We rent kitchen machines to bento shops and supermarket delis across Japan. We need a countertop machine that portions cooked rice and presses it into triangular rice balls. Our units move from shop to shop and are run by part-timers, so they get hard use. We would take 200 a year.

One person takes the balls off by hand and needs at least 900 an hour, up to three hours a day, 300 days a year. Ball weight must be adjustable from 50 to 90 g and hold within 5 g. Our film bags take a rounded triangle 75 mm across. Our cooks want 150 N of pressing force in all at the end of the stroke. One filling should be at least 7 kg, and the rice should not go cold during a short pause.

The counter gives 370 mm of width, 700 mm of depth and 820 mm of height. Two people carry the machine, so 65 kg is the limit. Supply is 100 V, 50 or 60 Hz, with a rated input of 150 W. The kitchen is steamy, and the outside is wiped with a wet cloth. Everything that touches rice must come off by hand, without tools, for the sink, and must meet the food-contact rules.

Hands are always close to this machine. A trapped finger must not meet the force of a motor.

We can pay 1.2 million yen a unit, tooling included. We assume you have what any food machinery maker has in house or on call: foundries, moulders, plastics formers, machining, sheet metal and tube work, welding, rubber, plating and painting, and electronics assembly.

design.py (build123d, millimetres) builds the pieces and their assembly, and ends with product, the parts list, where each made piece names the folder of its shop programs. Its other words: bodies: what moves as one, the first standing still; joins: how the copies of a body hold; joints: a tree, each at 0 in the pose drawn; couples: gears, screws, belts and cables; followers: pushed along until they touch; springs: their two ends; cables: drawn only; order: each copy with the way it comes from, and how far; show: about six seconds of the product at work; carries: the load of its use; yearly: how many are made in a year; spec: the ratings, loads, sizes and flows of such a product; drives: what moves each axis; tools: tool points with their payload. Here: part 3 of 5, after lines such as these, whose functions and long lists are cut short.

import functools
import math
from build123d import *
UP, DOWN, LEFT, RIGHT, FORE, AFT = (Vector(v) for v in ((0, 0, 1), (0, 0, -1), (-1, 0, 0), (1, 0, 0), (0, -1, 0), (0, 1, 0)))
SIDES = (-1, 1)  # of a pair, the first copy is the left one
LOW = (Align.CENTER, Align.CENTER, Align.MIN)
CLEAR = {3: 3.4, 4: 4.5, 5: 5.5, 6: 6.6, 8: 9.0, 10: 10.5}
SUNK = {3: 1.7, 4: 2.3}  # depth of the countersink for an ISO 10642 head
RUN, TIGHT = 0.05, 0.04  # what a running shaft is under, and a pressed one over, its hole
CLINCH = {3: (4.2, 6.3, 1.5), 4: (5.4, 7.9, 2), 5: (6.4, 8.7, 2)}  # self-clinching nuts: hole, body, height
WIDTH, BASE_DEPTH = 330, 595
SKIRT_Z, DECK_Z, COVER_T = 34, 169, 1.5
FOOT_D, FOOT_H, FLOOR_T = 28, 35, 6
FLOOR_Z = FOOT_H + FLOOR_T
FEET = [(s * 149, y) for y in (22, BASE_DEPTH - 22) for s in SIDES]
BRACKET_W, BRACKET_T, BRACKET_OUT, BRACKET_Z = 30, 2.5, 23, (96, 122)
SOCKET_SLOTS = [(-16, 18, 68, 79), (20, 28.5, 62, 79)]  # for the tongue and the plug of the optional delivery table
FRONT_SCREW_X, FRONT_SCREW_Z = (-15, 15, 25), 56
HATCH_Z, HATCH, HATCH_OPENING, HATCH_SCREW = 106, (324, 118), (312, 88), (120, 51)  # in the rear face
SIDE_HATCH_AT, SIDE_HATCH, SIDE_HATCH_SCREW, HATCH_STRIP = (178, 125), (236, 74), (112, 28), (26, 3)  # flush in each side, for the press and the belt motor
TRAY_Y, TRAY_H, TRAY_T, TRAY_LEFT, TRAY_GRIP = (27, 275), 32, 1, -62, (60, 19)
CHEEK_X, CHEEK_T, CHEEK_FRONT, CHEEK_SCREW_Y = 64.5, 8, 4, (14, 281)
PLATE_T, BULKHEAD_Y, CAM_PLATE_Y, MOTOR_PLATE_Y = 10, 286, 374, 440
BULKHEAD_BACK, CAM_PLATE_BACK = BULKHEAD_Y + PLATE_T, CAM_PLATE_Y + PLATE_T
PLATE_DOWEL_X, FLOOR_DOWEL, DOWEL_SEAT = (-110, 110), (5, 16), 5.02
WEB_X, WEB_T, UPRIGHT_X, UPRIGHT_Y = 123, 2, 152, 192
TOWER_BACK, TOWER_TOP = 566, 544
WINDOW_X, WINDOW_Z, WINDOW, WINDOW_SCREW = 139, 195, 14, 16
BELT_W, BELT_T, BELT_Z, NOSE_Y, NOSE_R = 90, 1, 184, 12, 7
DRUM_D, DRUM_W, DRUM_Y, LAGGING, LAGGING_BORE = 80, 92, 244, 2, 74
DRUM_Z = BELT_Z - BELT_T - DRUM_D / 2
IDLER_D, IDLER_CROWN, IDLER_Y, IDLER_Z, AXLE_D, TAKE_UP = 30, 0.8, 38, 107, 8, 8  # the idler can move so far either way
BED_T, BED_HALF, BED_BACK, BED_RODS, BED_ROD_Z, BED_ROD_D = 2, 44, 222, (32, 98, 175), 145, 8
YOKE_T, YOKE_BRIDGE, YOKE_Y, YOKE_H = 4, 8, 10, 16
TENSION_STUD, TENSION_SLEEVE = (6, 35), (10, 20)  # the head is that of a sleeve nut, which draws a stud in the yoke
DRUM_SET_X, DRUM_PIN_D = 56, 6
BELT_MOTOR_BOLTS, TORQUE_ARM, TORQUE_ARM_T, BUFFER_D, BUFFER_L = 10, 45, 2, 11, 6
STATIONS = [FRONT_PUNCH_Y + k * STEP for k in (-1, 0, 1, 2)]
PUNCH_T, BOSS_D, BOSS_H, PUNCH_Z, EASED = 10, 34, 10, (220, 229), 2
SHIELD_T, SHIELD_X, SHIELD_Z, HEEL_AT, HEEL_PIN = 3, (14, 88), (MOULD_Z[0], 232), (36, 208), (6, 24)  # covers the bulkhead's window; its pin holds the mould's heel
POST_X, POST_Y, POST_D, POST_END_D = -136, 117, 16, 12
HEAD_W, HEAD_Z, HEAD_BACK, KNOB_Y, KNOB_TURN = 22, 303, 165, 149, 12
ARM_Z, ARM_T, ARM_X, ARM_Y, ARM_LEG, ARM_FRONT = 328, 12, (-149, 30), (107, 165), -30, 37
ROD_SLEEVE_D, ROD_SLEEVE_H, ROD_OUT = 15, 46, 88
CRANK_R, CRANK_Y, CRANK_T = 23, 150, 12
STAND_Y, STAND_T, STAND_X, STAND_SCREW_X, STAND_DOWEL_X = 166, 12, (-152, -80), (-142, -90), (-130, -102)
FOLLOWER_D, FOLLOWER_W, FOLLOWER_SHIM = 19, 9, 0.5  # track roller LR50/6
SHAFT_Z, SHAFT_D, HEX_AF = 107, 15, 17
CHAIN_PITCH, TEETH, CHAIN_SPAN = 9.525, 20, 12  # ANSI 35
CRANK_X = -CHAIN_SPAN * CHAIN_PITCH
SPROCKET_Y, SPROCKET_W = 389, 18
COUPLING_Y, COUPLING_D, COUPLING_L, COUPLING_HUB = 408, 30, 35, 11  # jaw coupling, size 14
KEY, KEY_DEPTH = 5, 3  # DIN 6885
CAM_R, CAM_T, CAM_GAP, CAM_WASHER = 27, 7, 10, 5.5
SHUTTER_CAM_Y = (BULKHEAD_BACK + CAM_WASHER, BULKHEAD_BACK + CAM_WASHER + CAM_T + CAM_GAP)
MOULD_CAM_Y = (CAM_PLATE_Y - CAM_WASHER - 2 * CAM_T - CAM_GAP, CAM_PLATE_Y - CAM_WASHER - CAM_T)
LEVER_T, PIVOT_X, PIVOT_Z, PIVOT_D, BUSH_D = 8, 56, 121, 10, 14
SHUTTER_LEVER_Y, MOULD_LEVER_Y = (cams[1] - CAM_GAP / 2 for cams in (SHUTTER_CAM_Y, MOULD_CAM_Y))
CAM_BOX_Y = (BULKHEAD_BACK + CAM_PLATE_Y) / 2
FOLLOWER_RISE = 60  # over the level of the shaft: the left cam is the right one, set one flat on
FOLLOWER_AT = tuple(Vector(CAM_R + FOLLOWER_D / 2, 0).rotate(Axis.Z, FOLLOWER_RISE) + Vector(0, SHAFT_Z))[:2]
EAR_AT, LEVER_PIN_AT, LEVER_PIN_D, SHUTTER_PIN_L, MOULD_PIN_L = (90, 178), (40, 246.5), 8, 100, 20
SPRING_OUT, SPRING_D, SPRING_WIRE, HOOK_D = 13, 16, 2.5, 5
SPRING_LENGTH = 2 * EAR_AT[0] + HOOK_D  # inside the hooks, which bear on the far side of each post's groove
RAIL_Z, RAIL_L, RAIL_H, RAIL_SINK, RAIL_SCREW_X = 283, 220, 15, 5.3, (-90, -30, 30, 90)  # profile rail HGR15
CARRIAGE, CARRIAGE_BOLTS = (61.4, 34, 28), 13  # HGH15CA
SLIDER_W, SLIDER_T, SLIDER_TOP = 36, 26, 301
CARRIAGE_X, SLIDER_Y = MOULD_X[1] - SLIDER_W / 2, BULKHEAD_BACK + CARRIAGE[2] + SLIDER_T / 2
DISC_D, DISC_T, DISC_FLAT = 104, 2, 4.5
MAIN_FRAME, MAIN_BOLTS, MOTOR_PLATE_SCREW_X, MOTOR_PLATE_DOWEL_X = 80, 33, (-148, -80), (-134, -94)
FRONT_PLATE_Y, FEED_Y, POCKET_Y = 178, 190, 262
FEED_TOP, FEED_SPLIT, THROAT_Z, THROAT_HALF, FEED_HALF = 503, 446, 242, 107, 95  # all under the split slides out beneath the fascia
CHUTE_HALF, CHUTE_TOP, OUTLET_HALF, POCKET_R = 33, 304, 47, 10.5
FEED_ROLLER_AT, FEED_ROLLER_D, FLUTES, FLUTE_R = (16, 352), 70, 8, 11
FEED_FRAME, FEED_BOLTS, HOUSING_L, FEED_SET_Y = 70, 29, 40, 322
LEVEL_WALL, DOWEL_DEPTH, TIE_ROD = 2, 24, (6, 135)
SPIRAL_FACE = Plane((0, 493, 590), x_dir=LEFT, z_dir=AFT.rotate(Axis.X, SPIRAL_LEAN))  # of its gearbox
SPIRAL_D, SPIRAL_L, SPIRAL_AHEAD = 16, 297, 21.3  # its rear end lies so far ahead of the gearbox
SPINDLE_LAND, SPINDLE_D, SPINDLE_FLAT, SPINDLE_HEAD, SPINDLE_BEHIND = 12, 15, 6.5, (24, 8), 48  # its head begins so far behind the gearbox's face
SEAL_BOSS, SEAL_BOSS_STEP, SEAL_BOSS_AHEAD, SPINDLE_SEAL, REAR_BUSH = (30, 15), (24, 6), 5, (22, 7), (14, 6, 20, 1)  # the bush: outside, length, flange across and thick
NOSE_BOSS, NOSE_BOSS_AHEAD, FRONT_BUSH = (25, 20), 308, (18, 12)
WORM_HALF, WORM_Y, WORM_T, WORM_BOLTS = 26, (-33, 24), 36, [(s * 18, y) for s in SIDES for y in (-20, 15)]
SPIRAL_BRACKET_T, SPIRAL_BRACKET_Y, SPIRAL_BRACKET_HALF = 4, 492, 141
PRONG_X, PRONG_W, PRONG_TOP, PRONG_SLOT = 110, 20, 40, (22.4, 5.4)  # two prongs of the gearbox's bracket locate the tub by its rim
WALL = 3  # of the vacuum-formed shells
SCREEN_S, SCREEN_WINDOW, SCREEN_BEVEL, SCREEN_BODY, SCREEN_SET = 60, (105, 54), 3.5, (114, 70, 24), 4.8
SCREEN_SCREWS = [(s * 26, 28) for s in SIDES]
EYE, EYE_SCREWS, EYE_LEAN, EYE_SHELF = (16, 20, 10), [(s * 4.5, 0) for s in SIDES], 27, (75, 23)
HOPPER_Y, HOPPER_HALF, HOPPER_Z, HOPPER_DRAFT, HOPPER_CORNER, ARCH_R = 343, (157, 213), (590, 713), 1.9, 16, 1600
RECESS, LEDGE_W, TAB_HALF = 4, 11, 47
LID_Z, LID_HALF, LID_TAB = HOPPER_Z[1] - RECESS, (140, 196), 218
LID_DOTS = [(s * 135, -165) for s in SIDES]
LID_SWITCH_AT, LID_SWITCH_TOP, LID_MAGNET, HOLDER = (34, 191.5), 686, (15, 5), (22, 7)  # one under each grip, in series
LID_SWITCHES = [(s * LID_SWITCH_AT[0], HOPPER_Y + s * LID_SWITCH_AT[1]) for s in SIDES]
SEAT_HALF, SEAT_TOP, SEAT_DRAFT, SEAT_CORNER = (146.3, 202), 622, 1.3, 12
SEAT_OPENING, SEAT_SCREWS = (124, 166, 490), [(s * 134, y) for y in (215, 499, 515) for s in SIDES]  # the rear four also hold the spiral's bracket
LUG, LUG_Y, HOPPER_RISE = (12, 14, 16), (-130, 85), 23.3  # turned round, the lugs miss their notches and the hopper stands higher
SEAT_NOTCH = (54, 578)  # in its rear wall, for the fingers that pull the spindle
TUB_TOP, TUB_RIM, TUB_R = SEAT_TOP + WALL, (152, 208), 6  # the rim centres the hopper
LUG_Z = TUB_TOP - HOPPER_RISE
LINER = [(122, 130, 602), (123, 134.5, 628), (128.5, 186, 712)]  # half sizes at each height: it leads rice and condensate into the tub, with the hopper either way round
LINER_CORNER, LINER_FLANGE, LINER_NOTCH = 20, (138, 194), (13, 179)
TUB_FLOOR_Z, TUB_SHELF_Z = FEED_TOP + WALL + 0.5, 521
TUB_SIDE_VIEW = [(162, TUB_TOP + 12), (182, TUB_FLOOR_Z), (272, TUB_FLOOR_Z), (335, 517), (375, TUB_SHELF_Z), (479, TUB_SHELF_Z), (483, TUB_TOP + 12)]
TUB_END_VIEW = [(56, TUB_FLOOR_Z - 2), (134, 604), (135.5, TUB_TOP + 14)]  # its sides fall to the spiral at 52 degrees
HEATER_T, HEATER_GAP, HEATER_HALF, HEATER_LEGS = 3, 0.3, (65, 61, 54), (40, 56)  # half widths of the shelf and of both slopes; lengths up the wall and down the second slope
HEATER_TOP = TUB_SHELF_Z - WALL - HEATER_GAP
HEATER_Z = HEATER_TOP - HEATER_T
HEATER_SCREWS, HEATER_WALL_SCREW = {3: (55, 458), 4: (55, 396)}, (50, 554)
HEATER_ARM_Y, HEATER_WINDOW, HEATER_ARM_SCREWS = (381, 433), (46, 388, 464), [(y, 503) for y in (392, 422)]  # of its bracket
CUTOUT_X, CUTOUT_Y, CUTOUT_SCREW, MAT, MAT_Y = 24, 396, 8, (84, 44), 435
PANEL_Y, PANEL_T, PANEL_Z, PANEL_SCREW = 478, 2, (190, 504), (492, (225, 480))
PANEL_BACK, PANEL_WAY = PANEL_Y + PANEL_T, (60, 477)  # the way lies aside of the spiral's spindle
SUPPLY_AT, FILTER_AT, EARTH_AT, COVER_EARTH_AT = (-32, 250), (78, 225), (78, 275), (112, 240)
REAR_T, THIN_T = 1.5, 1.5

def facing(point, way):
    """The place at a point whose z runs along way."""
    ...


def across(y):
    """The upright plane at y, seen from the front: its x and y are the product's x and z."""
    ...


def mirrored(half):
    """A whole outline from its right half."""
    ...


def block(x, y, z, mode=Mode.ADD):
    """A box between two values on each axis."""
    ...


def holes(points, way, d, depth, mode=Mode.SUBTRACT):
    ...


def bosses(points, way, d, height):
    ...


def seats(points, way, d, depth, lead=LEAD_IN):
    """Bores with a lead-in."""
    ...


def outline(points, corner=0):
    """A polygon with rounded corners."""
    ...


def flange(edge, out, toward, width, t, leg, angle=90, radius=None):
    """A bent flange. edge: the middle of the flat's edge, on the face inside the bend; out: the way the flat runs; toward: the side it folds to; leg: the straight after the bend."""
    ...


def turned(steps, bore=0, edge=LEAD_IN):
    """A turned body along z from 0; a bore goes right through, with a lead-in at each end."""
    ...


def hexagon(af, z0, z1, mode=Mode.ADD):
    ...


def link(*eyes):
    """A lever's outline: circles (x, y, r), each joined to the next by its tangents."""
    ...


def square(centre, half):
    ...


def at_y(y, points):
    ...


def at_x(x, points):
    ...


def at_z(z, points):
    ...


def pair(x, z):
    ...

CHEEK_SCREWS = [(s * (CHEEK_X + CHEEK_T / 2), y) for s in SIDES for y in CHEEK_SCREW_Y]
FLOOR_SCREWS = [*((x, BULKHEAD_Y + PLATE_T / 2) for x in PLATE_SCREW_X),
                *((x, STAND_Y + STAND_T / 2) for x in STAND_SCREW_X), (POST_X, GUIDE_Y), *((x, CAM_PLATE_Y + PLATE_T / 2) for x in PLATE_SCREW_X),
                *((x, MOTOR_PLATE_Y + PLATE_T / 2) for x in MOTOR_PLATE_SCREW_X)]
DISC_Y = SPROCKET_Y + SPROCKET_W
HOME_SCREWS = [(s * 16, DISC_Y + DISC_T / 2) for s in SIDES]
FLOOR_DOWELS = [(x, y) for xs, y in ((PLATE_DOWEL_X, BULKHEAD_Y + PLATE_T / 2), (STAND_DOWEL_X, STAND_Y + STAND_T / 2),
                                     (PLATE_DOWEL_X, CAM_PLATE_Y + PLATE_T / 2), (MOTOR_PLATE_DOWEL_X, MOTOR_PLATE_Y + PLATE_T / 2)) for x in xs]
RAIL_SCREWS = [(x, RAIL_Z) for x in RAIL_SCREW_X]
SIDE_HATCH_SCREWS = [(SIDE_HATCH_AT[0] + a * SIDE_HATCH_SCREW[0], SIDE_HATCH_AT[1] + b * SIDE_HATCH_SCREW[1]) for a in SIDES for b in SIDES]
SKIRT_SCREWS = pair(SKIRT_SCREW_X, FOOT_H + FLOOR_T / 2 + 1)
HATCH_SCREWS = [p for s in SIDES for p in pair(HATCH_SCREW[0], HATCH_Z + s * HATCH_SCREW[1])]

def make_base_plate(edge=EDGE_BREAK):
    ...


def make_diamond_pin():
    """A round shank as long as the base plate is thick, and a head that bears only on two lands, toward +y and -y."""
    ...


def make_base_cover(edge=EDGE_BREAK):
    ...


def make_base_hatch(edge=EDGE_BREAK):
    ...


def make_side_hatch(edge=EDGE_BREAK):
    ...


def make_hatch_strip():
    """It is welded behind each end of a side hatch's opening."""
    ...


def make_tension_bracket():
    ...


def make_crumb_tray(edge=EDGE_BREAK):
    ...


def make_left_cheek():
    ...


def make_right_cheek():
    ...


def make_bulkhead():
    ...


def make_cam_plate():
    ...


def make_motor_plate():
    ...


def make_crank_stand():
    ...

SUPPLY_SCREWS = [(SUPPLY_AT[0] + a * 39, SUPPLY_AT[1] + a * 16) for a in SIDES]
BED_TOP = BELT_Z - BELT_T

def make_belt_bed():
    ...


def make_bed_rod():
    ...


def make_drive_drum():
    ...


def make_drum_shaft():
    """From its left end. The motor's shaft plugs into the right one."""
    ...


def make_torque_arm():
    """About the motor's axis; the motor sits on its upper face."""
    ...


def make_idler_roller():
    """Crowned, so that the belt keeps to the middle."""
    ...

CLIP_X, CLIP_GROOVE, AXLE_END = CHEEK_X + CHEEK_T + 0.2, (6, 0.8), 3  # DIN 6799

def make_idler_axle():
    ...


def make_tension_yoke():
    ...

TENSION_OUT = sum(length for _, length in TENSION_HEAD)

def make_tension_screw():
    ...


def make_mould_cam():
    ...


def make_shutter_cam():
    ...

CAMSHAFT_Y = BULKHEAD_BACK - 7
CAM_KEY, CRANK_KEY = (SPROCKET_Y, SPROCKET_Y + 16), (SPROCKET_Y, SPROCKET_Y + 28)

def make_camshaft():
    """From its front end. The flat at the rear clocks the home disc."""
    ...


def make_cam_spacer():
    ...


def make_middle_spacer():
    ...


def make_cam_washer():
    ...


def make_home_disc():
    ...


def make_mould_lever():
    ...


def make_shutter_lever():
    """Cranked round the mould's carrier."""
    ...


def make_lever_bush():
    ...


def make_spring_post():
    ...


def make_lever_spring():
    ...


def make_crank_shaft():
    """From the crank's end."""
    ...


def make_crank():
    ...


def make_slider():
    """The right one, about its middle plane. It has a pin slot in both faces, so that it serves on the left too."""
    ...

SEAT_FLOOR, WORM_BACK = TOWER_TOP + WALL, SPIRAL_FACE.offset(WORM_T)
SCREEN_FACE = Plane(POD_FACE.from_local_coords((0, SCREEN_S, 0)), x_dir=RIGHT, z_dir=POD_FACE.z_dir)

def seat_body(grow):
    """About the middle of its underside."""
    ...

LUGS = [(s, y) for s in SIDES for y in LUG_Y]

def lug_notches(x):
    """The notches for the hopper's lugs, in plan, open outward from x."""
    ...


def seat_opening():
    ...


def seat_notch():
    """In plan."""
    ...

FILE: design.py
def make_hopper_seat():
    with BuildPart() as part:
        add(seat_body(WALL))
        add(seat_body(0), mode=Mode.SUBTRACT)
        extrude(seat_opening(), amount=WALL, mode=Mode.SUBTRACT)
        extrude(Pos(0, 0, LUG_Z - TOWER_TOP) * lug_notches(138), amount=HOPPER_RISE, mode=Mode.SUBTRACT)
        holes([(x, y - HOPPER_Y, 0) for x, y in SEAT_SCREWS], UP, CLEAR[4], WALL)
        extrude(Pos(0, 0, SEAT_NOTCH[1] - TOWER_TOP) * seat_notch(), amount=SEAT_TOP, mode=Mode.SUBTRACT)
        holes([(x, y - HOPPER_Y, 0) for x, y in LID_SWITCHES], UP, 8.5, WALL)
    return part.part


@functools.cache
def tub_body(grow):
    with BuildPart() as body:
        with BuildSketch(Plane.YZ):
            add(outline(TUB_SIDE_VIEW))
            offset(amount=-TUB_R, kind=Kind.INTERSECTION)
        extrude(amount=WIDTH / 2, both=True)
        with BuildSketch(across(0)):
            add(outline(mirrored(TUB_END_VIEW)))
            offset(amount=-TUB_R, kind=Kind.INTERSECTION)
        extrude(amount=BASE_DEPTH, dir=AFT, mode=Mode.INTERSECT)
        offset(amount=TUB_R + grow, kind=Kind.ARC)
        split(bisect_by=Plane.XY.offset(TUB_TOP), keep=Keep.BOTTOM)
    return body.part


def tub_cuts():
    """In plan: the rim, which keeps well clear of the lid's switches and has a slot for each prong; and the outlet to the trough."""
    prong = WORM_BACK.from_local_coords((0, PRONG_TOP - 5, SPIRAL_BRACKET_T / 2)).Y
    with BuildSketch() as rim:
        with Locations((0, HOPPER_Y)):
            RectangleRounded(2 * TUB_RIM[0], 2 * TUB_RIM[1], SEAT_CORNER + 2)
            add(lug_notches(140.8), mode=Mode.SUBTRACT)
        with Locations(*((x, y + s * 10) for s, (x, y) in zip(SIDES, LID_SWITCHES))):
            RectangleRounded(18, 36, 4, mode=Mode.SUBTRACT)
        with Locations(*pair(PRONG_X, prong)):
            RectangleRounded(*PRONG_SLOT, 2, mode=Mode.SUBTRACT)
    half = OUTLET_HALF - 2
    return rim.sketch, outline([(-half, FEED_Y + 2), (half, FEED_Y + 2), (half, POCKET_Y - 2), (-half, POCKET_Y - 2)], 8)


def make_tub():
    """One smooth shell, with nothing electric on it: it goes into the sink."""
    rim, outlet = tub_cuts()
    with BuildPart() as part:
        add(tub_body(WALL))
        extrude(Pos(0, 0, SEAT_TOP) * rim, amount=WALL)
        add(tub_body(0), mode=Mode.SUBTRACT)
        extrude(Pos(0, 0, FEED_TOP) * outlet, amount=WALL + 1, mode=Mode.SUBTRACT)
        for (d, length), ahead in ((SEAL_BOSS, SEAL_BOSS_AHEAD), (NOSE_BOSS, NOSE_BOSS_AHEAD)):
            holes([SPIRAL_FACE.offset(-ahead).origin], -SPIRAL_FACE.z_dir, d + 0.1, length)
    return part.part


WALL_SLOPE = (Vector(0, *TUB_SIDE_VIEW[-1]) - Vector(0, *TUB_SIDE_VIEW[-2])).normalized()
WALL_IN, WALL_TURN = RIGHT.cross(WALL_SLOPE), AFT.get_angle(WALL_SLOPE)  # square to the tub's rear wall, into the tub
HEATER_CORNER = Vector(0, TUB_SIDE_VIEW[-2][0] + (WALL + HEATER_GAP) * math.tan(math.radians(WALL_TURN / 2)), HEATER_TOP)
HEATER_BEND_R = 4
HEATER_BEND_Y = HEATER_CORNER.Y - HEATER_BEND_R * math.tan(math.radians(WALL_TURN / 2))
WALL_SCREWS = [HEATER_CORNER + RIGHT * s * HEATER_WALL_SCREW[0] + WALL_SLOPE * (HEATER_WALL_SCREW[1] - HEATER_TOP) for s in SIDES]
CUTOUT_SCREWS = [(s * CUTOUT_X + k * CUTOUT_SCREW, CUTOUT_Y) for s in SIDES for k in SIDES]

def make_heater_panel():
    """It lies close under the tub's floor and behind its rear wall; all its screws are sunk."""
    t, r = HEATER_T, HEATER_BEND_R
    foot, knee, edge = (Vector(0, y, z + HEATER_Z - TUB_SHELF_Z) for y, z in TUB_SIDE_VIEW[2:5])
    first, second = (knee - edge).normalized(), (foot - knee).normalized()
    turns = FORE.get_angle(first), first.get_angle(second)
    back = [r * math.tan(math.radians(a / 2)) for a in turns]
    with BuildPart() as part:
        block((-HEATER_HALF[0], HEATER_HALF[0]), (edge.Y + back[0], HEATER_BEND_Y), (HEATER_Z, HEATER_TOP))
        flange((0, HEATER_BEND_Y, HEATER_TOP), AFT, UP, 2 * HEATER_HALF[0], t, HEATER_LEGS[0] + r, WALL_TURN, r)
        flange((0, edge.Y + back[0], HEATER_Z), FORE, DOWN, 2 * HEATER_HALF[1], t, (knee - edge).length - sum(back), turns[0], r)
        flange(knee - first * back[1], first, RIGHT.cross(first), 2 * HEATER_HALF[2], t, HEATER_LEGS[1], turns[1], r)
        for size, place in HEATER_SCREWS.items():
            seats(at_z(HEATER_TOP, pair(*place)), DOWN, CLEAR[size], t, SUNK[size])
        seats(at_z(HEATER_TOP, CUTOUT_SCREWS), DOWN, CLEAR[3], t, SUNK[3])
        seats(WALL_SCREWS, -WALL_IN, CLEAR[3], t, SUNK[3])
    return part.part


def make_heater_bracket():
    """It spans from upright to upright. Mat, fuse and thermistor hang through its window."""
    t, under, (y0, y1), (half, front, back) = THIN_T, HEATER_Z - THIN_T, HEATER_ARM_Y, HEATER_WINDOW
    reach, wide = WEB_X - 2 * t, HEATER_HALF[0] - 3
    with BuildPart() as part:
        extrude(Pos(0, 0, under) * outline(mirrored([(reach, y0), (reach, y1), (wide, y1), (wide, HEATER_BEND_Y)])), amount=t)
        extrude(Pos(0, 0, under) * outline(mirrored([(half, front), (half, back)]), 4), amount=t, mode=Mode.SUBTRACT)
        flange((0, HEATER_BEND_Y, HEATER_Z), AFT, UP, 2 * wide, t, HEATER_LEGS[0] + HEATER_BEND_R, WALL_TURN, HEATER_BEND_R + HEATER_T)
        flange((0, y0, under), FORE, DOWN, 2 * reach - 4, t, 10)
        for s in SIDES:
            flange((s * reach, (y0 + y1) / 2, under), RIGHT * s, DOWN, y1 - y0, t, 16)
            holes(at_x(s * WEB_X, HEATER_ARM_SCREWS), LEFT * s, CLINCH[3][0], t)
        for size, place in HEATER_SCREWS.items():
            holes(at_z(under, pair(*place)), UP, CLINCH[size][0], t)
        holes([p - WALL_IN * HEATER_T for p in WALL_SCREWS], -WALL_IN, CLINCH[3][0], t)
    return part.part


def arch(crown, drop=0):
    """All that lies under the arch of the hopper's top, or so far below it."""
    return Pos(0, 0, crown - ARCH_R) * Cylinder(ARCH_R - drop, WIDTH, rotation=(0, 90, 0), mode=Mode.PRIVATE)


HOPPER_H = HOPPER_Z[1] - HOPPER_Z[0]
HOPPER_OPENING = [half - LEDGE_W for half in LID_HALF]
NOTCH_FLOOR = HOPPER_H - RECESS - 18


@functools.cache
def hopper_body(grow):
    """About the middle of its lower edge: a drafted box whose arched top lies recessed inside a rim."""
    inset = WALL - grow
    with BuildSketch() as foot:
        RectangleRounded(2 * (HOPPER_HALF[0] - inset), 2 * (HOPPER_HALF[1] - inset), HOPPER_CORNER - inset)
    with BuildSketch(Plane.XY.offset(HOPPER_H - 30)) as recess:
        RectangleRounded(2 * (LID_HALF[0] + inset), 2 * (LID_HALF[1] + inset), 6 + inset)
    with BuildPart() as core:
        extrude(foot.sketch, amount=HOPPER_H + 1, taper=HOPPER_DRAFT + 2)
        add(arch(HOPPER_H, RECESS + inset), mode=Mode.INTERSECT)
    with BuildPart() as body:
        extrude(foot.sketch, amount=HOPPER_H + 1, taper=HOPPER_DRAFT)
        extrude(recess.sketch, amount=40, taper=-HOPPER_DRAFT, mode=Mode.SUBTRACT)
        add(arch(HOPPER_H, inset), mode=Mode.INTERSECT)
        fillet(body.faces().sort_by(Axis.Z)[-1].edges(), 4 if grow else 1.5)
        add(core.part)
    return body.part


def make_hopper():
    with BuildPart() as part:
        add(hopper_body(WALL))
        add(hopper_body(0), mode=Mode.SUBTRACT)
        with BuildSketch(Plane.XY.offset(HOPPER_H)):
            RectangleRounded(2 * HOPPER_OPENING[0], 2 * HOPPER_OPENING[1], 12)
        extrude(amount=-30, mode=Mode.SUBTRACT)
        block((-TAB_HALF - 1, TAB_HALF + 1), (-WIDTH, WIDTH), (NOTCH_FLOOR, HOPPER_H), Mode.SUBTRACT)  # notches for the lid's grips
    return part.part


def liner_body(grow):
    """About the middle of the hopper's lower edge: a collar and a funnel, under a slab whose arched underside is that of the hopper's ledge."""
    with BuildPart() as slab:
        with BuildSketch(Plane.XY.offset(HOPPER_H)):
            RectangleRounded(2 * LINER_FLANGE[0] + 20, 2 * LINER_FLANGE[1] + 20, 10)
        extrude(amount=-30, taper=5)
        add(arch(HOPPER_H, RECESS + WALL + grow), mode=Mode.SUBTRACT)
    with BuildPart() as body:
        for (x, y, z), (rise, out) in zip(LINER, ((0, 1), (-0.3, 1), (0, 1.17))):  # the wall keeps its thickness on the slope
            with BuildSketch(Plane.XY.offset(z - HOPPER_Z[0] + rise * grow)):
                RectangleRounded(2 * (x + grow), 2 * (y + out * grow), LINER_CORNER + grow)
        loft(ruled=True)
        add(slab.part)
    return body.part


def liner_notches():
    """For the lid's magnets, in plan."""
    half, y = LINER_NOTCH
    with BuildSketch() as notches:
        with Locations(*((s * LID_SWITCH_AT[0], s * (y + 15)) for s in SIDES)):
            RectangleRounded(2 * half, 30, 5.5)
    return notches.sketch


def make_hopper_liner():
    with BuildPart() as part:
        add(liner_body(WALL))
        add(liner_body(0), mode=Mode.SUBTRACT)
        Box(2 * LINER_FLANGE[0], 2 * LINER_FLANGE[1], HOPPER_H, align=LOW, mode=Mode.INTERSECT)
        extrude(liner_notches(), amount=HOPPER_H, mode=Mode.SUBTRACT)
    return part.part


def make_hopper_lug():
    """z = 0 lies on the hopper's wall."""
    with BuildPart() as part:
        Box(LUG[2], LUG[1], LUG[0], align=LOW)
    return part.part


def make_magnet_holder():
    """z = 0 is welded to the lid all round, which shuts the magnet in."""
    with BuildPart() as part:
        turned([HOLDER], edge=0.6)
        seats([(0, 0, 0)], UP, LID_MAGNET[0] + 0.2, LID_MAGNET[1] + 0.1)
    return part.part


def lid_plan():
    with BuildSketch() as plan:
        RectangleRounded(2 * LID_HALF[0], 2 * LID_HALF[1], 6)
        with BuildLine():
            for s in SIDES:
                ThreePointArc((-TAB_HALF, s * (LID_TAB - 6)), (0, s * LID_TAB), (TAB_HALF, s * (LID_TAB - 6)))
                Line((s * TAB_HALF, 6 - LID_TAB), (s * TAB_HALF, LID_TAB - 6))
        make_face()
    return plan.sketch


def make_lid():
    """About the crown of its underside."""
    with BuildPart() as part:
        extrude(lid_plan(), amount=20, both=True)
        add(arch(RECESS, RECESS - WALL), mode=Mode.INTERSECT)
        add(arch(RECESS, RECESS), mode=Mode.SUBTRACT)
        holes(at_z(-20, LID_DOTS), UP, 3, 40)
    return part.part


# ---------------------------------------------------------------- bought parts, modelled simply

HEADS = {"ISO4762": {3: (5.5, 3), 4: (7, 4), 5: (8.5, 5), 6: (10, 6)}, "ISO7380": {3: (5.7, 1.65), 4: (7.6, 2.2), 5: (9.5, 2.75), 6: (10.5, 3.3)},
         "ISO7045": {3: (5.6, 2.4), 4: (8, 3.1), 5: (9.5, 3.7)}, "TAPPING": {3.5: (6.6, 2.9)}}
KEY_AF, NUTS = {"ISO4762": {3: 2.5, 4: 3, 5: 4, 6: 5}, "ISO7380": {3: 2, 4: 2.5, 5: 3, 6: 4}}, {3: (5.5, 2.4), 4: (7, 3.2), 10: (16, 8.4)}


def shank(d, length):
    c = 0.12 * d
    revolve(Plane.XZ * outline([(0, 0), (0, -length), (d / 2 - c, -length), (d / 2, c - length), (d / 2, 0)]), Axis.Z)


@functools.cache
def screw(kind, d, length):
    with BuildPart() as part:
        shank(d, length)
        if kind == "ISO4017":
            hexagon(NUTS[d][0], 0, 0.7 * d)
        elif kind == "ISO4026":
            hexagon(d / 2, -d / 2, 0, Mode.SUBTRACT)
        elif kind == "ISO10642":
            Cone(d / 2, 1.12 * d, 0.62 * d, align=(Align.CENTER, Align.CENTER, Align.MAX))
            hexagon(2, -1.2, 0, Mode.SUBTRACT)
        else:
            head, height = HEADS[kind][d]
            Cylinder(head / 2, height, align=LOW)
            fillet(part.edges().sort_by(Axis.Z)[-1], height * (0.1 if kind == "ISO4762" else 0.7))
            if kind in KEY_AF:
                hexagon(KEY_AF[kind][d], height * 0.45, height, Mode.SUBTRACT)
            else:
                for turn in (0, 90):
                    with Locations(Location((0, 0, height), (0, 0, turn))):
                        Box(d, d / 5, height, mode=Mode.SUBTRACT)
    return part.part


@functools.cache
def nut(d, af=None, height=None, insert=0):
    af, height = (af, height) if af else NUTS[d]
    with BuildPart() as part:
        hexagon(af, 0, height)
        corner, drop = af / math.sqrt(3), af / 16
        revolve(Plane.XZ * outline([(d / 2, 0), (af / 2, 0), (corner + 0.1, drop), (corner + 0.1, height - drop), (af / 2, height), (d / 2, height)]), Axis.Z, mode=Mode.INTERSECT)
        if insert:
            revolve(Plane.XZ * outline([(d / 2, height), (af / 2 - 0.5, height), (af / 2 - 0.5, height + insert - 1), (af / 2 - 1.6, height + insert), (d / 2, height + insert)]), Axis.Z)
    return part.part


@functools.cache
def ring(bore, outside, length):
    """A washer, bush, spacer, seal or bearing ring."""
    with BuildPart() as part:
        Cylinder(outside / 2, length, align=LOW)
        if bore:
            Cylinder(bore / 2, length, align=LOW, mode=Mode.SUBTRACT)
    return part.part


@functools.cache
def dowel(d, length):
    with BuildPart() as part:
        turned([(d, length)], edge=d / 10)
    return part.part


@functools.cache
def threaded_rod(d, length):
    with BuildPart() as part:
        shank(d, length)
    return part.part


def parallel_key(length):
    with BuildPart() as part:
        with BuildSketch(Plane((0, SHAFT_D / 2 - KEY_DEPTH, length / 2), x_dir=UP, z_dir=AFT)):
            SlotOverall(length, KEY)
        extrude(amount=KEY)
    return part.part


def make_clip():
    with BuildPart() as part:
        add(ring(6, 12, 0.7))
        block((2, 7), (-2.6, 2.6), (0, 0.7), Mode.SUBTRACT)
    return part.part


def make_wing_nut():
    with BuildPart() as part:
        Cone(5, 4, 6.5, align=LOW)
        extrude(Plane.XZ * outline(mirrored([(4, 1.5), (12.5, 11.5), (8.5, 13), (3.5, 6.5)])), amount=1, both=True)
        holes([(0, 0, 0)], UP, 5, 13)
    return part.part


def make_knurled_nut():
    with BuildPart() as part:
        turned([(12, 7.8), (24, 6)], 6)
    return part.part


def make_foot():
    with BuildPart() as part:
        turned([(FOOT_D, FOOT_H - 8), (FOOT_D + 1, 8), (6, 8)], edge=0.8)
        chamfer(part.edges().filter_by(GeomType.CIRCLE).group_by(Axis.Z)[0], 0.4)
    return part.part


def make_wing_knob():
    with BuildPart() as part:
        extrude(link((0, -29, 6), (0, 0, 12), (0, 29, 6)), amount=29)
        extrude(Plane.YZ * outline(mirrored([(14, 0), (35, 18), (35, 29)])), amount=12, both=True, mode=Mode.INTERSECT)
        extrude(Pos(0, 0, 21) * link((0, -29, 4), (0, 0, 10), (0, 29, 4)), amount=8, mode=Mode.SUBTRACT)
        holes([(0, 0, 0)], UP, 8, 19)
    return part.part


def make_knob_core():
    with BuildPart() as part:
        turned([(17, 4), (13, 7)], edge=0.8)
        holes([(0, 0, 11)], DOWN, 8.5, 0.8)
        for turn in (0, 90):
            with Locations(Location((0, 0, 10.2), (0, 0, turn))):
                Box(4.5, 1, 3, mode=Mode.SUBTRACT)
    return part.part


def make_track_roller():
    """Its inner ring stands proud at both ends, and is clamped by its screw."""
    with BuildPart() as part:
        turned([(10.5, 0.3), (FOLLOWER_D, FOLLOWER_W - 0.6), (10.5, 0.3)], 6, 0.3)
    return part.part


HUB_KEYWAY, COUPLING_SETS = SHAFT_D / 2 + KEY - KEY_DEPTH + 0.3, (COUPLING_HUB / 2 - 1, COUPLING_L - COUPLING_HUB / 2 - 1)


def make_coupling():
    """Two hubs, and between them the jaws with their spider."""
    with BuildPart() as part:
        turned([(COUPLING_D, COUPLING_HUB), (COUPLING_D - 1, COUPLING_L - 2 * COUPLING_HUB), (COUPLING_D, COUPLING_HUB)], 10)
        for z, way in ((0, UP), (COUPLING_L, DOWN)):
            seats([(0, 0, z)], way, SHAFT_D + 0.04, COUPLING_HUB + 1.5)
            block((-KEY / 2, KEY / 2), (0, HUB_KEYWAY), (z, z + way.Z * COUPLING_HUB), Mode.SUBTRACT)
        holes([(0, HUB_KEYWAY, z) for z in COUPLING_SETS], AFT, 4, COUPLING_D / 2)
    return part.part


def rail_section(play=0):
    half = RAIL_H / 2 + play
    return Plane.YZ * outline(mirrored([(half, 0), (half, 5), (half - 2, 7), (half - 2, 9), (half, 11), (half, RAIL_H + play)]))


def make_rail():
    """z = 0 lies on the bulkhead."""
    with BuildPart() as part:
        extrude(rail_section(), amount=RAIL_L / 2, both=True)
        holes([(x, 0, 0) for x in RAIL_SCREW_X], UP, CLEAR[4], RAIL_H)
        holes([(x, 0, RAIL_H) for x in RAIL_SCREW_X], DOWN, 7.5, RAIL_SINK)
    return part.part


def make_carriage():
    """Its balls are preloaded, so it has no play; they are not drawn."""
    length, width, height = CARRIAGE
    with BuildPart() as part:
        block((-length / 2, length / 2), (1 - width / 2, width / 2 - 1), (4.3, height - 1))
        block((-20, 20), (-width / 2, width / 2), (4.3, height))
        extrude(rail_section(0.03), amount=length / 2, both=True, mode=Mode.SUBTRACT)
        holes(at_z(height, square((0, 0), CARRIAGE_BOLTS)), DOWN, 4, 5)
    return part.part


WORM_OUTPUT = 22


def make_spiral_motor():
    """z = 0 is the gearbox's face."""
    with BuildPart() as part:
        extrude(outline([(-WORM_HALF, WORM_Y[0]), (WORM_HALF, WORM_Y[0]), (WORM_HALF, WORM_Y[1]), (-WORM_HALF, WORM_Y[1])], 3), amount=WORM_T)
        bosses([(0, WORM_Y[0] + 19, WORM_T / 2)], LEFT, WORM_T - 1, WORM_HALF + 70)
        bosses([(0, WORM_Y[0] + 19, WORM_T / 2)], LEFT, WORM_T - 6, WORM_HALF + 80)
        holes([(0, 0, 0)], UP, WORM_OUTPUT + 0.1, WORM_T)
        holes(at_z(WORM_T, WORM_BOLTS), DOWN, 5, 10)
    return part.part


def make_worm_output():
    with BuildPart() as part:
        turned([(WORM_OUTPUT, WORM_T - 0.2)], SPINDLE_D)
        block((-4, 4), (SPINDLE_FLAT, SPINDLE_D / 2 + 0.5), (1, WORM_T - 1))
    return part.part


def make_rear_bush():
    """From the face of its flange."""
    d, length, across_flange, thick = REAR_BUSH
    with BuildPart() as part:
        turned([(across_flange, thick), (d, length)], SPINDLE_LAND + RUN, 0.2)
    return part.part


def gearmotor(frame, head, can, length, bolts, shaft):
    """A gearmotor's case; z = 0 is its face, and the shaft points to -z."""
    with BuildPart() as part:
        with BuildSketch():
            RectangleRounded(frame, frame, 6)
            with Locations(*square((0, 0), bolts)):
                Circle(CLEAR[5] / 2, mode=Mode.SUBTRACT)
        extrude(amount=head)
        bosses([(0, 0, 0)], DOWN, 33.96, 2)
        with Locations((0, 0, head)):
            Cylinder(can / 2, length - head - 20, align=LOW)
            Cylinder(can / 2 - 4, length - head, align=LOW)
        holes([(0, 0, -2)], UP, shaft + 0.1, 14)
    return part.part


def output_shaft(d, length, flat=0):
    with BuildPart() as part:
        bosses([(0, 0, 11)], DOWN, d, 11)
        shank(d, length)
        if flat:
            block((-d, d), (d / 2 - flat, d), (-length, -5), Mode.SUBTRACT)
        else:
            block((-KEY / 2, KEY / 2), (0, d / 2 + KEY - KEY_DEPTH), (2 - length, -6))
    return part.part


def make_belt_motor():
    with BuildPart() as part:
        turned([(36, 68), (33, 14)])
        bosses([(0, 0, 0)], DOWN, 19.96, 2)
        holes([(0, 0, -2)], UP, 8.1, 14)
        holes(at_z(0, square((0, 0), BELT_MOTOR_BOLTS)), UP, 3, 6)
    return part.part


SPROCKET_R = CHAIN_PITCH / 2 / math.sin(math.pi / TEETH)
TOOTH_W = 4.3


def make_sprocket():
    with BuildPart() as part:
        with BuildSketch():
            Circle(SPROCKET_R + 2.2)
            with PolarLocations(SPROCKET_R, TEETH):
                add(link((0, 0, 2.56), (3, 0, 3.7)), mode=Mode.SUBTRACT)
        extrude(amount=TOOTH_W)
        Cylinder(20, SPROCKET_W, align=LOW)
        holes([(0, 0, 0)], UP, SHAFT_D + 0.04, SPROCKET_W)
        block((-KEY / 2, KEY / 2), (0, HUB_KEYWAY), (0, SPROCKET_W), Mode.SUBTRACT)
        holes([(0, HUB_KEYWAY, 11)], AFT, 4, 20)
    return part.part


def make_chain():
    """About the camshaft's sprocket."""
    half = [Vector(0, -SPROCKET_R).rotate(Axis.Z, k * 360 / TEETH) for k in range(TEETH // 2)] + [Vector(-k * CHAIN_PITCH, SPROCKET_R) for k in range(CHAIN_SPAN)]
    pins = half + [Vector(CRANK_X, 0) - p for p in half]
    links = list(zip(pins, pins[1:] + pins[:1]))
    with BuildPart() as part:
        for k, z in ((0, 2.4), (1, 3.7), (0, -3.7), (1, -5)):
            with BuildSketch(Plane.XY.offset(z)):
                for a, b in links[k::2]:
                    with Locations(Location((a + b) / 2, math.degrees(math.atan2(b.Y - a.Y, b.X - a.X)))):
                        SlotCenterToCenter(CHAIN_PITCH, 8.2)
            extrude(amount=1.3)
        bosses([p + Vector(0, 0, -5.5) for p in pins], UP, 5.08, 11)
    return part.part


def make_belt():
    """x and y are the product's y and z."""
    def loop(grow):
        eyes = [(NOSE_Y, BED_TOP - NOSE_R, NOSE_R + grow), (IDLER_Y, IDLER_Z, IDLER_D / 2 + grow), (DRUM_Y, DRUM_Z, DRUM_D / 2 + grow)]
        return link(*eyes, eyes[0]) + outline([eye[:2] for eye in eyes])
    with BuildPart() as part:
        extrude(loop(BELT_T), amount=BELT_W / 2, both=True)
        extrude(loop(0), amount=BELT_W / 2, both=True, mode=Mode.SUBTRACT)
    return part.part


def unit(x, y, z, threads=(), size=3, depth=7):
    """A boxed unit, with tapped holes in its face at z = 0."""
    with BuildPart() as part:
        block(x, y, z)
        if threads:
            holes(at_z(0, threads), UP, size, depth)
    return part.part


TABLE_SOCKET_SCREWS = [(-x, 0) for x in FRONT_SCREW_X]


def make_table_socket():
    """z = 0 lies behind the base's front."""
    with BuildPart() as part:
        add(unit((-31, 20), (FLOOR_Z - FRONT_SCREW_Z, 26), (0, 14), TABLE_SOCKET_SCREWS, 4, 10))
        for x0, x1, z0, z1 in SOCKET_SLOTS:
            block((-x0 - 1, 1 - x1), (z0 + 1 - FRONT_SCREW_Z, z1 - 1 - FRONT_SCREW_Z), (0, 6), Mode.SUBTRACT)
    return part.part


def make_table_sensor():
    with BuildPart() as part:
        add(unit((-9, 9), (-21, 21), (0, 14), [(0, -WINDOW_SCREW)]))
        bosses([(0, WINDOW_SCREW, 0)], DOWN, 3, 1.5)
    return part.part


def make_eye():
    """A photoelectric sensor that lies on z = 0 and looks along -y."""
    wide, long, thick = EYE
    with BuildPart() as part:
        add(unit((-wide / 2, wide / 2), (-long / 2, long / 2), (0, thick), EYE_SCREWS))
        holes([(s * 4, -long / 2, thick / 2) for s in SIDES], AFT, 6, 0.5)
    return part.part


def make_home_sensor():
    with BuildPart() as part:
        block((-20, 20), (-6, 6), (0, 5))
        for s in SIDES:
            block((-5, 5), (s * 2.5, s * 6), (5, 22))
        holes([(x, 0, 0) for x, _ in HOME_SCREWS], UP, 3, 5)
    return part.part


def make_touch_screen():
    """z = 0 is its back."""
    w, h, t = SCREEN_BODY
    with BuildPart() as part:
        add(unit((-w / 2, w / 2), (-h / 2, h / 2), (0, t), SCREEN_SCREWS))
        block((-47, 47), (-19, 19), (t - 0.6, t), Mode.SUBTRACT)
    return part.part


def make_screen_glass():
    return unit((-47, 47), (-19, 19), (0, 0.4))


def make_power_supply():
    with BuildPart() as part:
        add(unit((-79.5, 79.5), (-48.5, 48.5), (0, 30), [(SUPPLY_AT[0] - x, z - SUPPLY_AT[1]) for x, z in SUPPLY_SCREWS], depth=6))
        with BuildSketch(Plane.XY.offset(30)):
            with GridLocations(9, 34, 11, 2):
                SlotOverall(24, 4, rotation=90)
        extrude(amount=-1, mode=Mode.SUBTRACT)
    return part.part


def make_breaker():
    with BuildPart() as part:
        add(unit((-17, 17), (-32, 32), (0, 46), [(0, s * 26) for s in SIDES]))
        block((-11, 11), (-14, 14), (-3, 0))
        block((-6, 6), (0, 6), (-11, -3))
    return part.part


def make_rocker_switch():
    with BuildPart() as part:
        block((-9.5, 9.5), (-6.35, 6.35), (-11, 0))
        block((-10.5, 10.5), (-7.5, 7.5), (0, 2))
        block((-3.9, 3.9), (-2.4, 2.4), (-17.1, -11))
        extrude(Plane.XZ * outline([(-8.3, 2), (8.3, 2), (8.3, 5), (0, 3), (-8.3, 3)]), amount=5, both=True)
    return part.part


def make_stop_button():
    with BuildPart() as part:
        turned([(20, 3), (28, 7)], edge=1)
        bosses([(0, 0, 0)], DOWN, 16, 24)
    return part.part


def make_gland():
    with BuildPart() as part:
        bosses([(0, 0, 0)], DOWN, 16, 8)
        hexagon(19, 0, 3.5)
        with Locations((0, 0, 3.5)):
            Cylinder(7.6, 21.5, align=LOW)
        bosses([(0, 0, 5.5)], UP, 21.2, 15)
        holes([(0, 0, -8)], UP, 8.4, 33)
    return part.part


def make_fan():
    with BuildPart() as part:
        with BuildSketch():
            RectangleRounded(60, 60, 4)
            Circle(28, mode=Mode.SUBTRACT)
            Circle(13)
            with PolarLocations(20, 7):
                Rectangle(18, 5)
            with Locations(*square((0, 0), 25)):
                Circle(CLEAR[4] / 2, mode=Mode.SUBTRACT)
        extrude(amount=15)
    return part.part


@functools.cache
def grommet(hole):
    """For 2 mm sheet, which lies from z = 0 up."""
    with BuildPart() as part:
        r, lip = hole / 2, 1.5 if hole == BUFFER_D else 1
        revolve(Plane.XZ * outline([(r - 2, -2), (r + lip, -2), (r + lip, 0), (r, 0), (r, 2), (r + lip, 2), (r + lip, 4), (r - 2, 4)]), Axis.Z)
    return part.part


@functools.cache
def clinch_nut(d):
    hole, body, height = CLINCH[d]
    with BuildPart() as part:
        revolve(Plane.XZ * outline([(d / 2, -0.9), (hole / 2, -0.9), (hole / 2, 0), (body / 2, 0), (body / 2, height), (d / 2, height)]), Axis.Z)
    return part.part


def make_lid_switch():
    """z = 0 stands on the seat's floor. The reed lies in the tip, under the lid's magnet, with the hopper either way round."""
    with BuildPart() as part:
        shank(8, 12)
        hexagon(11, 0, 4)
        turned([(8, LID_SWITCH_TOP - TOWER_TOP - WALL)], edge=1)
    return part.part


def make_earth_lug():
    with BuildPart() as part:
        extrude(link((0, 0, 4.5), (0, -12, 2.5)), amount=0.8)
        holes([(0, 0, 0)], UP, 4.3, 0.8)
    return part.part


# ---------------------------------------------------------------- assembly

def fore(x, y, z):
    """The place whose z points to the front and whose y points up."""
    return Location(Plane((x, y, z), x_dir=RIGHT, z_dir=FORE))


def aft(x, y, z):
    return Location(Plane((x, y, z), x_dir=LEFT, z_dir=AFT))


def side(x, y, z, s=1):
    return Location(Plane((x, y, z), x_dir=AFT * s, z_dir=RIGHT * s))


def each(part, points, way):
    return [facing(p, way) * part for p in points]


def outward(part, x, points):
    """Copies on both sides, facing out at x: first the left ones."""
    return [facing(p, RIGHT * s) * part for s in SIDES for p in at_x(s * x, points)]


def inward(part, x, points):
    return [facing(p, LEFT * s) * part for s in SIDES for p in at_x(s * x, points)]


def lever_place(s, y):
    return fore(s * PIVOT_X, y, PIVOT_Z) * Rot(0, 90 - 90 * s, 0)


def cam_place(s, y):
    return fore(0, y + CAM_T, SHAFT_Z) * Rot(0, 0, (1 - s) * (90 - FOLLOWER_RISE))


LEVERS = [(s, y) for y in (SHUTTER_LEVER_Y, MOULD_LEVER_Y) for s in SIDES]
CAM_ROLLERS = [facing((s * FOLLOWER_AT[0], y + s * (LEVER_T / 2 + FOLLOWER_SHIM), FOLLOWER_AT[1]), AFT * s) for s, y in LEVERS]
CRANK_ROLLER = fore(CRANK_X, CRANK_Y - FOLLOWER_SHIM, SHAFT_Z - CRANK_R)
SHIELD_Y = BULKHEAD_Y - 1 - SHIELD_T / 2
SPIRAL = SPIRAL_FACE.location * Pos(0, 0, -SPIRAL_AHEAD - SPIRAL_L)
SEAL_BOSS_PLACE, NOSE_BOSS_PLACE = (SPIRAL_FACE.location * Pos(0, 0, -ahead - length) for (_, length), ahead in ((SEAL_BOSS, SEAL_BOSS_AHEAD), (NOSE_BOSS, NOSE_BOSS_AHEAD)))
BUFFER = side(CHEEK_X + CHEEK_T, DRUM_Y - TORQUE_ARM, DRUM_Z)
TORQUE_ARM_X = CHEEK_X + CHEEK_T + (BUFFER_L - TORQUE_ARM_T) / 2
BELT_MOTOR_PLACE = side(TORQUE_ARM_X + TORQUE_ARM_T, DRUM_Y, DRUM_Z)
FEED_X, FEED_Z = FEED_ROLLER_AT
INWARD = {SHUTTER_LEVER_Y: 1, MOULD_LEVER_Y: -1}  # the way from a lever to the cam box's middle
FEED_MOTOR_Y, MAIN_MOTOR_Y = BULKHEAD_BACK + HOUSING_L, MOTOR_PLATE_Y + PLATE_T
BEARINGS_6902 = [(CRANK_X, STAND_Y + STAND_T - 7), (0, CAMSHAFT_Y), (CRANK_X, CAM_PLATE_Y), (0, CAM_PLATE_Y)]
SCREEN_BACK = SCREEN_FACE.offset(-SCREEN_SET - SCREEN_BODY[2])
HOPPER_LEAN = math.tan(math.radians(HOPPER_DRAFT))
LUG_PLACES = [Location(Plane((s * (HOPPER_HALF[0] - WALL - (LUG_Z + LUG[2] / 2 - HOPPER_Z[0]) * HOPPER_LEAN + 0.05), HOPPER_Y + y, LUG_Z + LUG[2] / 2 + 0.42), x_dir=Vector(-s * HOPPER_LEAN, 0, 1), z_dir=Vector(-s, 0, -HOPPER_LEAN))) for s, y in LUGS]
LID_LEAN = math.degrees(math.asin(LID_SWITCH_AT[1] / (ARCH_R - RECESS)))
HOLDER_PLACES = [Pos(s * LID_SWITCH_AT[0], HOPPER_Y, HOPPER_Z[1] - ARCH_R) * Rot(-s * LID_LEAN, 0, 0) * facing((0, 0, ARCH_R - RECESS - 0.04), DOWN) for s in SIDES]
LEVEL_Y = POCKET_Y + LEVEL_WALL + 0.5
ROD_TOPS = [(0, y, z + PUNCH_T + BOSS_H + ROD_SLEEVE_H + ROD_OUT) for y, z in zip(STATIONS[1:3], PUNCH_Z)]
RODS = [(0, y) for y in STATIONS[1:3]]
KNOB = Pos(POST_X, KNOB_Y, ARM_Z + ARM_T) * Rot(0, 0, KNOB_TURN)
EARTHS = [(aft(EARTH_AT[0], PANEL_BACK, EARTH_AT[1]), PANEL_T), (fore(COVER_EARTH_AT[0], TOWER_BACK, COVER_EARTH_AT[1]), REAR_T)]
REAR_OUT = TOWER_BACK + REAR_T

if __name__ == "__main__":
    m5x16, m4x10, m3x8 = screw("ISO4762", 5, 16), screw("ISO7380", 4, 10), screw("ISO7045", 3, 8)
    follower, mould_lever, shutter_lever, mould_cam, shutter_cam = make_track_roller(), make_mould_lever(), make_shutter_lever(), make_mould_cam(), make_shutter_cam()
    made = functools.cache(lambda make: make())
    assembly = Compound(children=[
        Pos(0, 0, FOOT_H) * make_base_plate(),  # Base plate-1
        *[Pos(x, y, 0) * made(make_foot) for x, y in FEET],  # Foot
        *each(m5x16, at_z(FOOT_H, FLOOR_SCREWS), DOWN),  # Floor screw
        *each(screw("ISO4762", 4, 16), at_z(FOOT_H, CHEEK_SCREWS), DOWN),  # Cheek screw
        *each(dowel(*FLOOR_DOWEL), at_z(FOOT_H, FLOOR_DOWELS[::2]), UP),  # Floor dowel
        *each(make_diamond_pin(), at_z(FOOT_H, FLOOR_DOWELS[1::2]), UP),  # Diamond pin
        make_base_cover(),  # Base cover-1
        aft(0, BASE_DEPTH, HATCH_Z) * make_base_hatch(),  # Base hatch-1
        *each(screw("ISO7045", 3, 5), at_y(BASE_DEPTH + COVER_T, HATCH_SCREWS), AFT),  # Hatch screw
        *each(clinch_nut(3), at_y(BASE_DEPTH - COVER_T, HATCH_SCREWS), FORE),  # Hatch nut
        *[side(s * (WIDTH / 2 - COVER_T), *SIDE_HATCH_AT, s) * made(make_side_hatch) for s in SIDES],  # Side hatch
        *[side(s * (WIDTH / 2 - COVER_T), SIDE_HATCH_AT[0] + k * SIDE_HATCH_SCREW[0], SIDE_HATCH_AT[1], -s) * made(make_hatch_strip) for s in SIDES for k in SIDES],  # Hatch strip
        *outward(screw("ISO7380", 3, 6), WIDTH / 2, SIDE_HATCH_SCREWS),  # Side hatch screw
        *each(m3x8, [(x, BASE_DEPTH, FOOT_H + FLOOR_T / 2) for x, _ in SKIRT_SCREWS], AFT),  # Skirt screw

        Pos(0, 0, BRACKET_Z[1]) * make_tension_bracket(),  # Tension bracket-1
        Pos((WIDTH / 2 + TRAY_LEFT) / 2, sum(TRAY_Y) / 2, FLOOR_Z) * make_crumb_tray(),  # Crumb tray-1
        aft(0, COVER_T, FRONT_SCREW_Z) * make_table_socket(),  # Table socket-1
        *each(ring(4.3, 9, 0.8), [(x, 0, FRONT_SCREW_Z) for x in FRONT_SCREW_X[:2]], FORE),  # Front washer
        *each(screw("ISO7045", 4, 10), [(x, y, FRONT_SCREW_Z) for x, y in zip(FRONT_SCREW_X, (-0.8, -0.8, 0))], FORE),  # Front screw

        side(-CHEEK_X - CHEEK_T, 0, 0) * make_left_cheek(),  # Left cheek-1
        side(CHEEK_X, 0, 0) * make_right_cheek(),  # Right cheek-1
        make_belt_bed(),  # Belt bed-1
        *[side(-CHEEK_X, y, BED_ROD_Z) * made(make_bed_rod) for y in BED_RODS],  # Bed rod
        *outward(screw("ISO4762", 4, 16), CHEEK_X + CHEEK_T, [(y, BED_ROD_Z) for y in BED_RODS]),  # Bed screw
        side(-DRUM_W / 2, DRUM_Y, DRUM_Z) * make_drive_drum(),  # Drive drum-1
        side(-DRUM_W / 2, DRUM_Y, DRUM_Z) * ring(LAGGING_BORE, DRUM_D, DRUM_W),  # Drum lagging-1
        side(-CHEEK_X - 6, DRUM_Y, DRUM_Z) * make_drum_shaft(),  # Drum shaft-1
        facing((0, DRUM_Y - 30, DRUM_Z), AFT) * dowel(DRUM_PIN_D, 60),  # Drum pin-1
        *outward(ring(12, 15.8, 6), CHEEK_X, [(DRUM_Y, DRUM_Z)]),  # Drum bearing inner
        *outward(ring(16.3, 24, 6), CHEEK_X, [(DRUM_Y, DRUM_Z)]),  # Drum bearing outer
        Pos(DRUM_SET_X, DRUM_Y, DRUM_Z + 7.5) * screw("ISO4026", 4, 4),  # Drum set screw-1
        BELT_MOTOR_PLACE * make_belt_motor(),  # Belt motor-1
        BELT_MOTOR_PLACE * output_shaft(8, 27, 0.5),  # Belt motor shaft-1
        side(TORQUE_ARM_X, DRUM_Y, DRUM_Z) * make_torque_arm(),  # Torque arm-1
        *each(screw("ISO10642", 3, 6), at_x(TORQUE_ARM_X, square((DRUM_Y, DRUM_Z), BELT_MOTOR_BOLTS)), LEFT),  # Belt motor screw
        BUFFER * Pos(0, 0, (BUFFER_L - TORQUE_ARM_T) / 2) * grommet(BUFFER_D),  # Buffer-1
        BUFFER * ring(4.2, BUFFER_D - 4, BUFFER_L),  # Buffer sleeve-1
        BUFFER * Pos(0, 0, BUFFER_L) * ring(4.3, 12, 1),  # Buffer washer-1
        BUFFER * Pos(0, 0, BUFFER_L + 1) * screw("ISO4762", 4, 16),  # Buffer screw-1
        side(0, 0, 0) * make_belt(),  # Belt-1
        side(-DRUM_W / 2, IDLER_Y, IDLER_Z) * make_idler_roller(),  # Idler roller-1
        side(-CLIP_X - CLIP_GROOVE[1] - AXLE_END, IDLER_Y, IDLER_Z) * make_idler_axle(),  # Idler axle-1
        *[side(s * (CLIP_X + 0.05), IDLER_Y, IDLER_Z, s) * Rot(0, 0, -90) * made(make_clip) for s in SIDES],  # Axle clip
        Pos(0, YOKE_Y, IDLER_Z) * make_tension_yoke(),  # Tension yoke-1
        aft(0, YOKE_Y + YOKE_BRIDGE, IDLER_Z) * threaded_rod(*TENSION_STUD),  # Tension stud-1
        aft(0, -BRACKET_OUT - TENSION_OUT, IDLER_Z) * make_tension_screw(),  # Tension screw-1

        fore(0, BULKHEAD_BACK, 0) * make_bulkhead(),  # Bulkhead-1
        fore(0, CAM_PLATE_BACK, 0) * make_cam_plate(),  # Cam plate-1
        fore(0, STAND_Y + STAND_T, 0) * make_crank_stand(),  # Crank stand-1
        fore(0, MAIN_MOTOR_Y, 0) * make_motor_plate(),  # Motor plate-1
        aft(CRANK_X, MAIN_MOTOR_Y, SHAFT_Z) * gearmotor(MAIN_FRAME, 45, 64, 140, MAIN_BOLTS, SHAFT_D),  # Main motor-1
        aft(CRANK_X, MAIN_MOTOR_Y, SHAFT_Z) * output_shaft(SHAFT_D, 19),  # Main motor shaft-1
        *each(screw("ISO4762", 5, 55), at_y(MAIN_MOTOR_Y + 45, square((CRANK_X, SHAFT_Z), MAIN_BOLTS)), AFT),  # Main motor screw
        aft(CRANK_X, COUPLING_Y, SHAFT_Z) * make_coupling(),  # Coupling-1
        aft(CRANK_X, CRANK_Y, SHAFT_Z) * make_crank_shaft(),  # Crank shaft-1
        aft(CRANK_X, CRANK_KEY[0], SHAFT_Z) * parallel_key(CRANK_KEY[1] - CRANK_KEY[0]),  # Crank key-1
        aft(CRANK_X, CRANK_Y, SHAFT_Z) * make_crank(),  # Crank-1
        side(CRANK_X - 14, CRANK_Y + CRANK_T / 2, SHAFT_Z) * dowel(5, 28),  # Crank pin-1
        CRANK_ROLLER * follower,  # Crank roller-1
        CRANK_ROLLER * Pos(0, 0, FOLLOWER_W) * screw("ISO7380", 6, 20),  # Crank roller screw-1
        *[aft(x, y, SHAFT_Z) * ring(15, 19.2, 7) for x, y in BEARINGS_6902],  # Shaft bearing inner
        *[aft(x, y, SHAFT_Z) * ring(19.6, 28, 7) for x, y in BEARINGS_6902],  # Shaft bearing outer
        *[aft(x, SPROCKET_Y, SHAFT_Z) * made(make_sprocket) for x in (CRANK_X, 0)],  # Sprocket
        fore(0, SPROCKET_Y + TOOTH_W / 2, SHAFT_Z) * make_chain(),  # Chain-1
        *each(screw("ISO4026", 4, 6), at_z(SHAFT_Z + 15.5, [(CRANK_X, SPROCKET_Y + 11), (0, SPROCKET_Y + 11), *((CRANK_X, COUPLING_Y + y) for y in COUPLING_SETS)]), UP),  # Key set screw
        aft(0, CAMSHAFT_Y, SHAFT_Z) * make_camshaft(),  # Camshaft-1
        aft(0, CAM_KEY[0], SHAFT_Z) * parallel_key(CAM_KEY[1] - CAM_KEY[0]),  # Cam key-1
        *[cam_place(s, y) * shutter_cam for s, y in zip(SIDES, SHUTTER_CAM_Y)],  # Shutter cam
        *[cam_place(s, y) * mould_cam for s, y in zip(SIDES, MOULD_CAM_Y)],  # Mould cam
        *[aft(0, y + CAM_T, SHAFT_Z) * made(make_cam_spacer) for y in (SHUTTER_CAM_Y[0], MOULD_CAM_Y[0])],  # Cam spacer
        aft(0, SHUTTER_CAM_Y[1] + CAM_T, SHAFT_Z) * make_middle_spacer(),  # Middle spacer-1
        *[aft(0, y, SHAFT_Z) * made(make_cam_washer) for y in (BULKHEAD_BACK, CAM_PLATE_Y - CAM_WASHER)],  # Cam washer
        fore(0, DISC_Y + DISC_T, SHAFT_Z) * make_home_disc(),  # Home disc-1
        aft(0, DISC_Y + DISC_T, SHAFT_Z) * ring(5.3, 20, 1.5),  # Disc washer-1
        aft(0, DISC_Y + DISC_T + 1.5, SHAFT_Z) * screw("ISO4762", 5, 10),  # Disc screw-1
        Pos(0, DISC_Y + DISC_T / 2, FLOOR_Z) * make_home_sensor(),  # Home sensor-1
        *each(screw("ISO7045", 3, 10), at_z(FOOT_H, HOME_SCREWS), DOWN),  # Home screw
        *[aft(s * PIVOT_X, CAM_BOX_Y - 45, PIVOT_Z) * dowel(PIVOT_D, 90) for s in SIDES],  # Pivot pin
        *[lever_place(s, SHUTTER_LEVER_Y) * shutter_lever for s in SIDES],  # Shutter lever
        *[lever_place(s, MOULD_LEVER_Y) * mould_lever for s in SIDES],  # Mould lever
        *[facing((s * PIVOT_X, CAM_BOX_Y - INWARD[y] * (CAM_BOX_Y - BULKHEAD_BACK - 0.1), PIVOT_Z), AFT * INWARD[y]) * made(make_lever_bush) for s, y in LEVERS],  # Lever bush
        *[place * follower for place in CAM_ROLLERS],  # Cam roller
        *[place * Pos(0, 0, FOLLOWER_W) * screw("ISO7380", 6, 16) for place in CAM_ROLLERS],  # Cam roller screw
        *[place * Pos(0, 0, -FOLLOWER_SHIM) * ring(6.1, 10, FOLLOWER_SHIM) for place in (*CAM_ROLLERS, CRANK_ROLLER)],  # Roller shim
        *[facing((s * EAR_AT[0], y - INWARD[y] * LEVER_T / 2, EAR_AT[1]), AFT * INWARD[y]) * made(make_spring_post) for s, y in LEVERS],  # Spring post
        *[side(-SPRING_LENGTH / 2, y + way * SPRING_OUT, EAR_AT[1]) * made(make_lever_spring) for y, way in INWARD.items()],  # Lever spring
        *each(dowel(LEVER_PIN_D, SHUTTER_PIN_L), at_y(SHUTTER_LEVER_Y + LEVER_T / 2, pair(*LEVER_PIN_AT)), FORE),  # Shutter pin
        *each(dowel(LEVER_PIN_D, MOULD_PIN_L), at_y(MOULD_LEVER_Y + LEVER_T / 2, pair(*LEVER_PIN_AT)), FORE),  # Mould pin

        aft(0, BULKHEAD_BACK, RAIL_Z) * make_rail(),  # Rail-1
        *each(screw("ISO4762", 4, 16), at_y(BULKHEAD_BACK + RAIL_H - RAIL_SINK, RAIL_SCREWS), AFT),  # Rail screw
        *[aft(s * CARRIAGE_X, BULKHEAD_BACK, RAIL_Z) * made(make_carriage) for s in SIDES],  # Carriage
        *[Pos(0, SLIDER_Y, 0) * Rot(0, 0, 90 - 90 * s) * made(make_slider) for s in SIDES],  # Slider
        *each(screw("ISO4762", 4, 30), at_y(SLIDER_Y + SLIDER_T / 2, [p for s in SIDES for p in square((s * CARRIAGE_X, RAIL_Z), CARRIAGE_BOLTS)]), AFT),  # Carriage screw
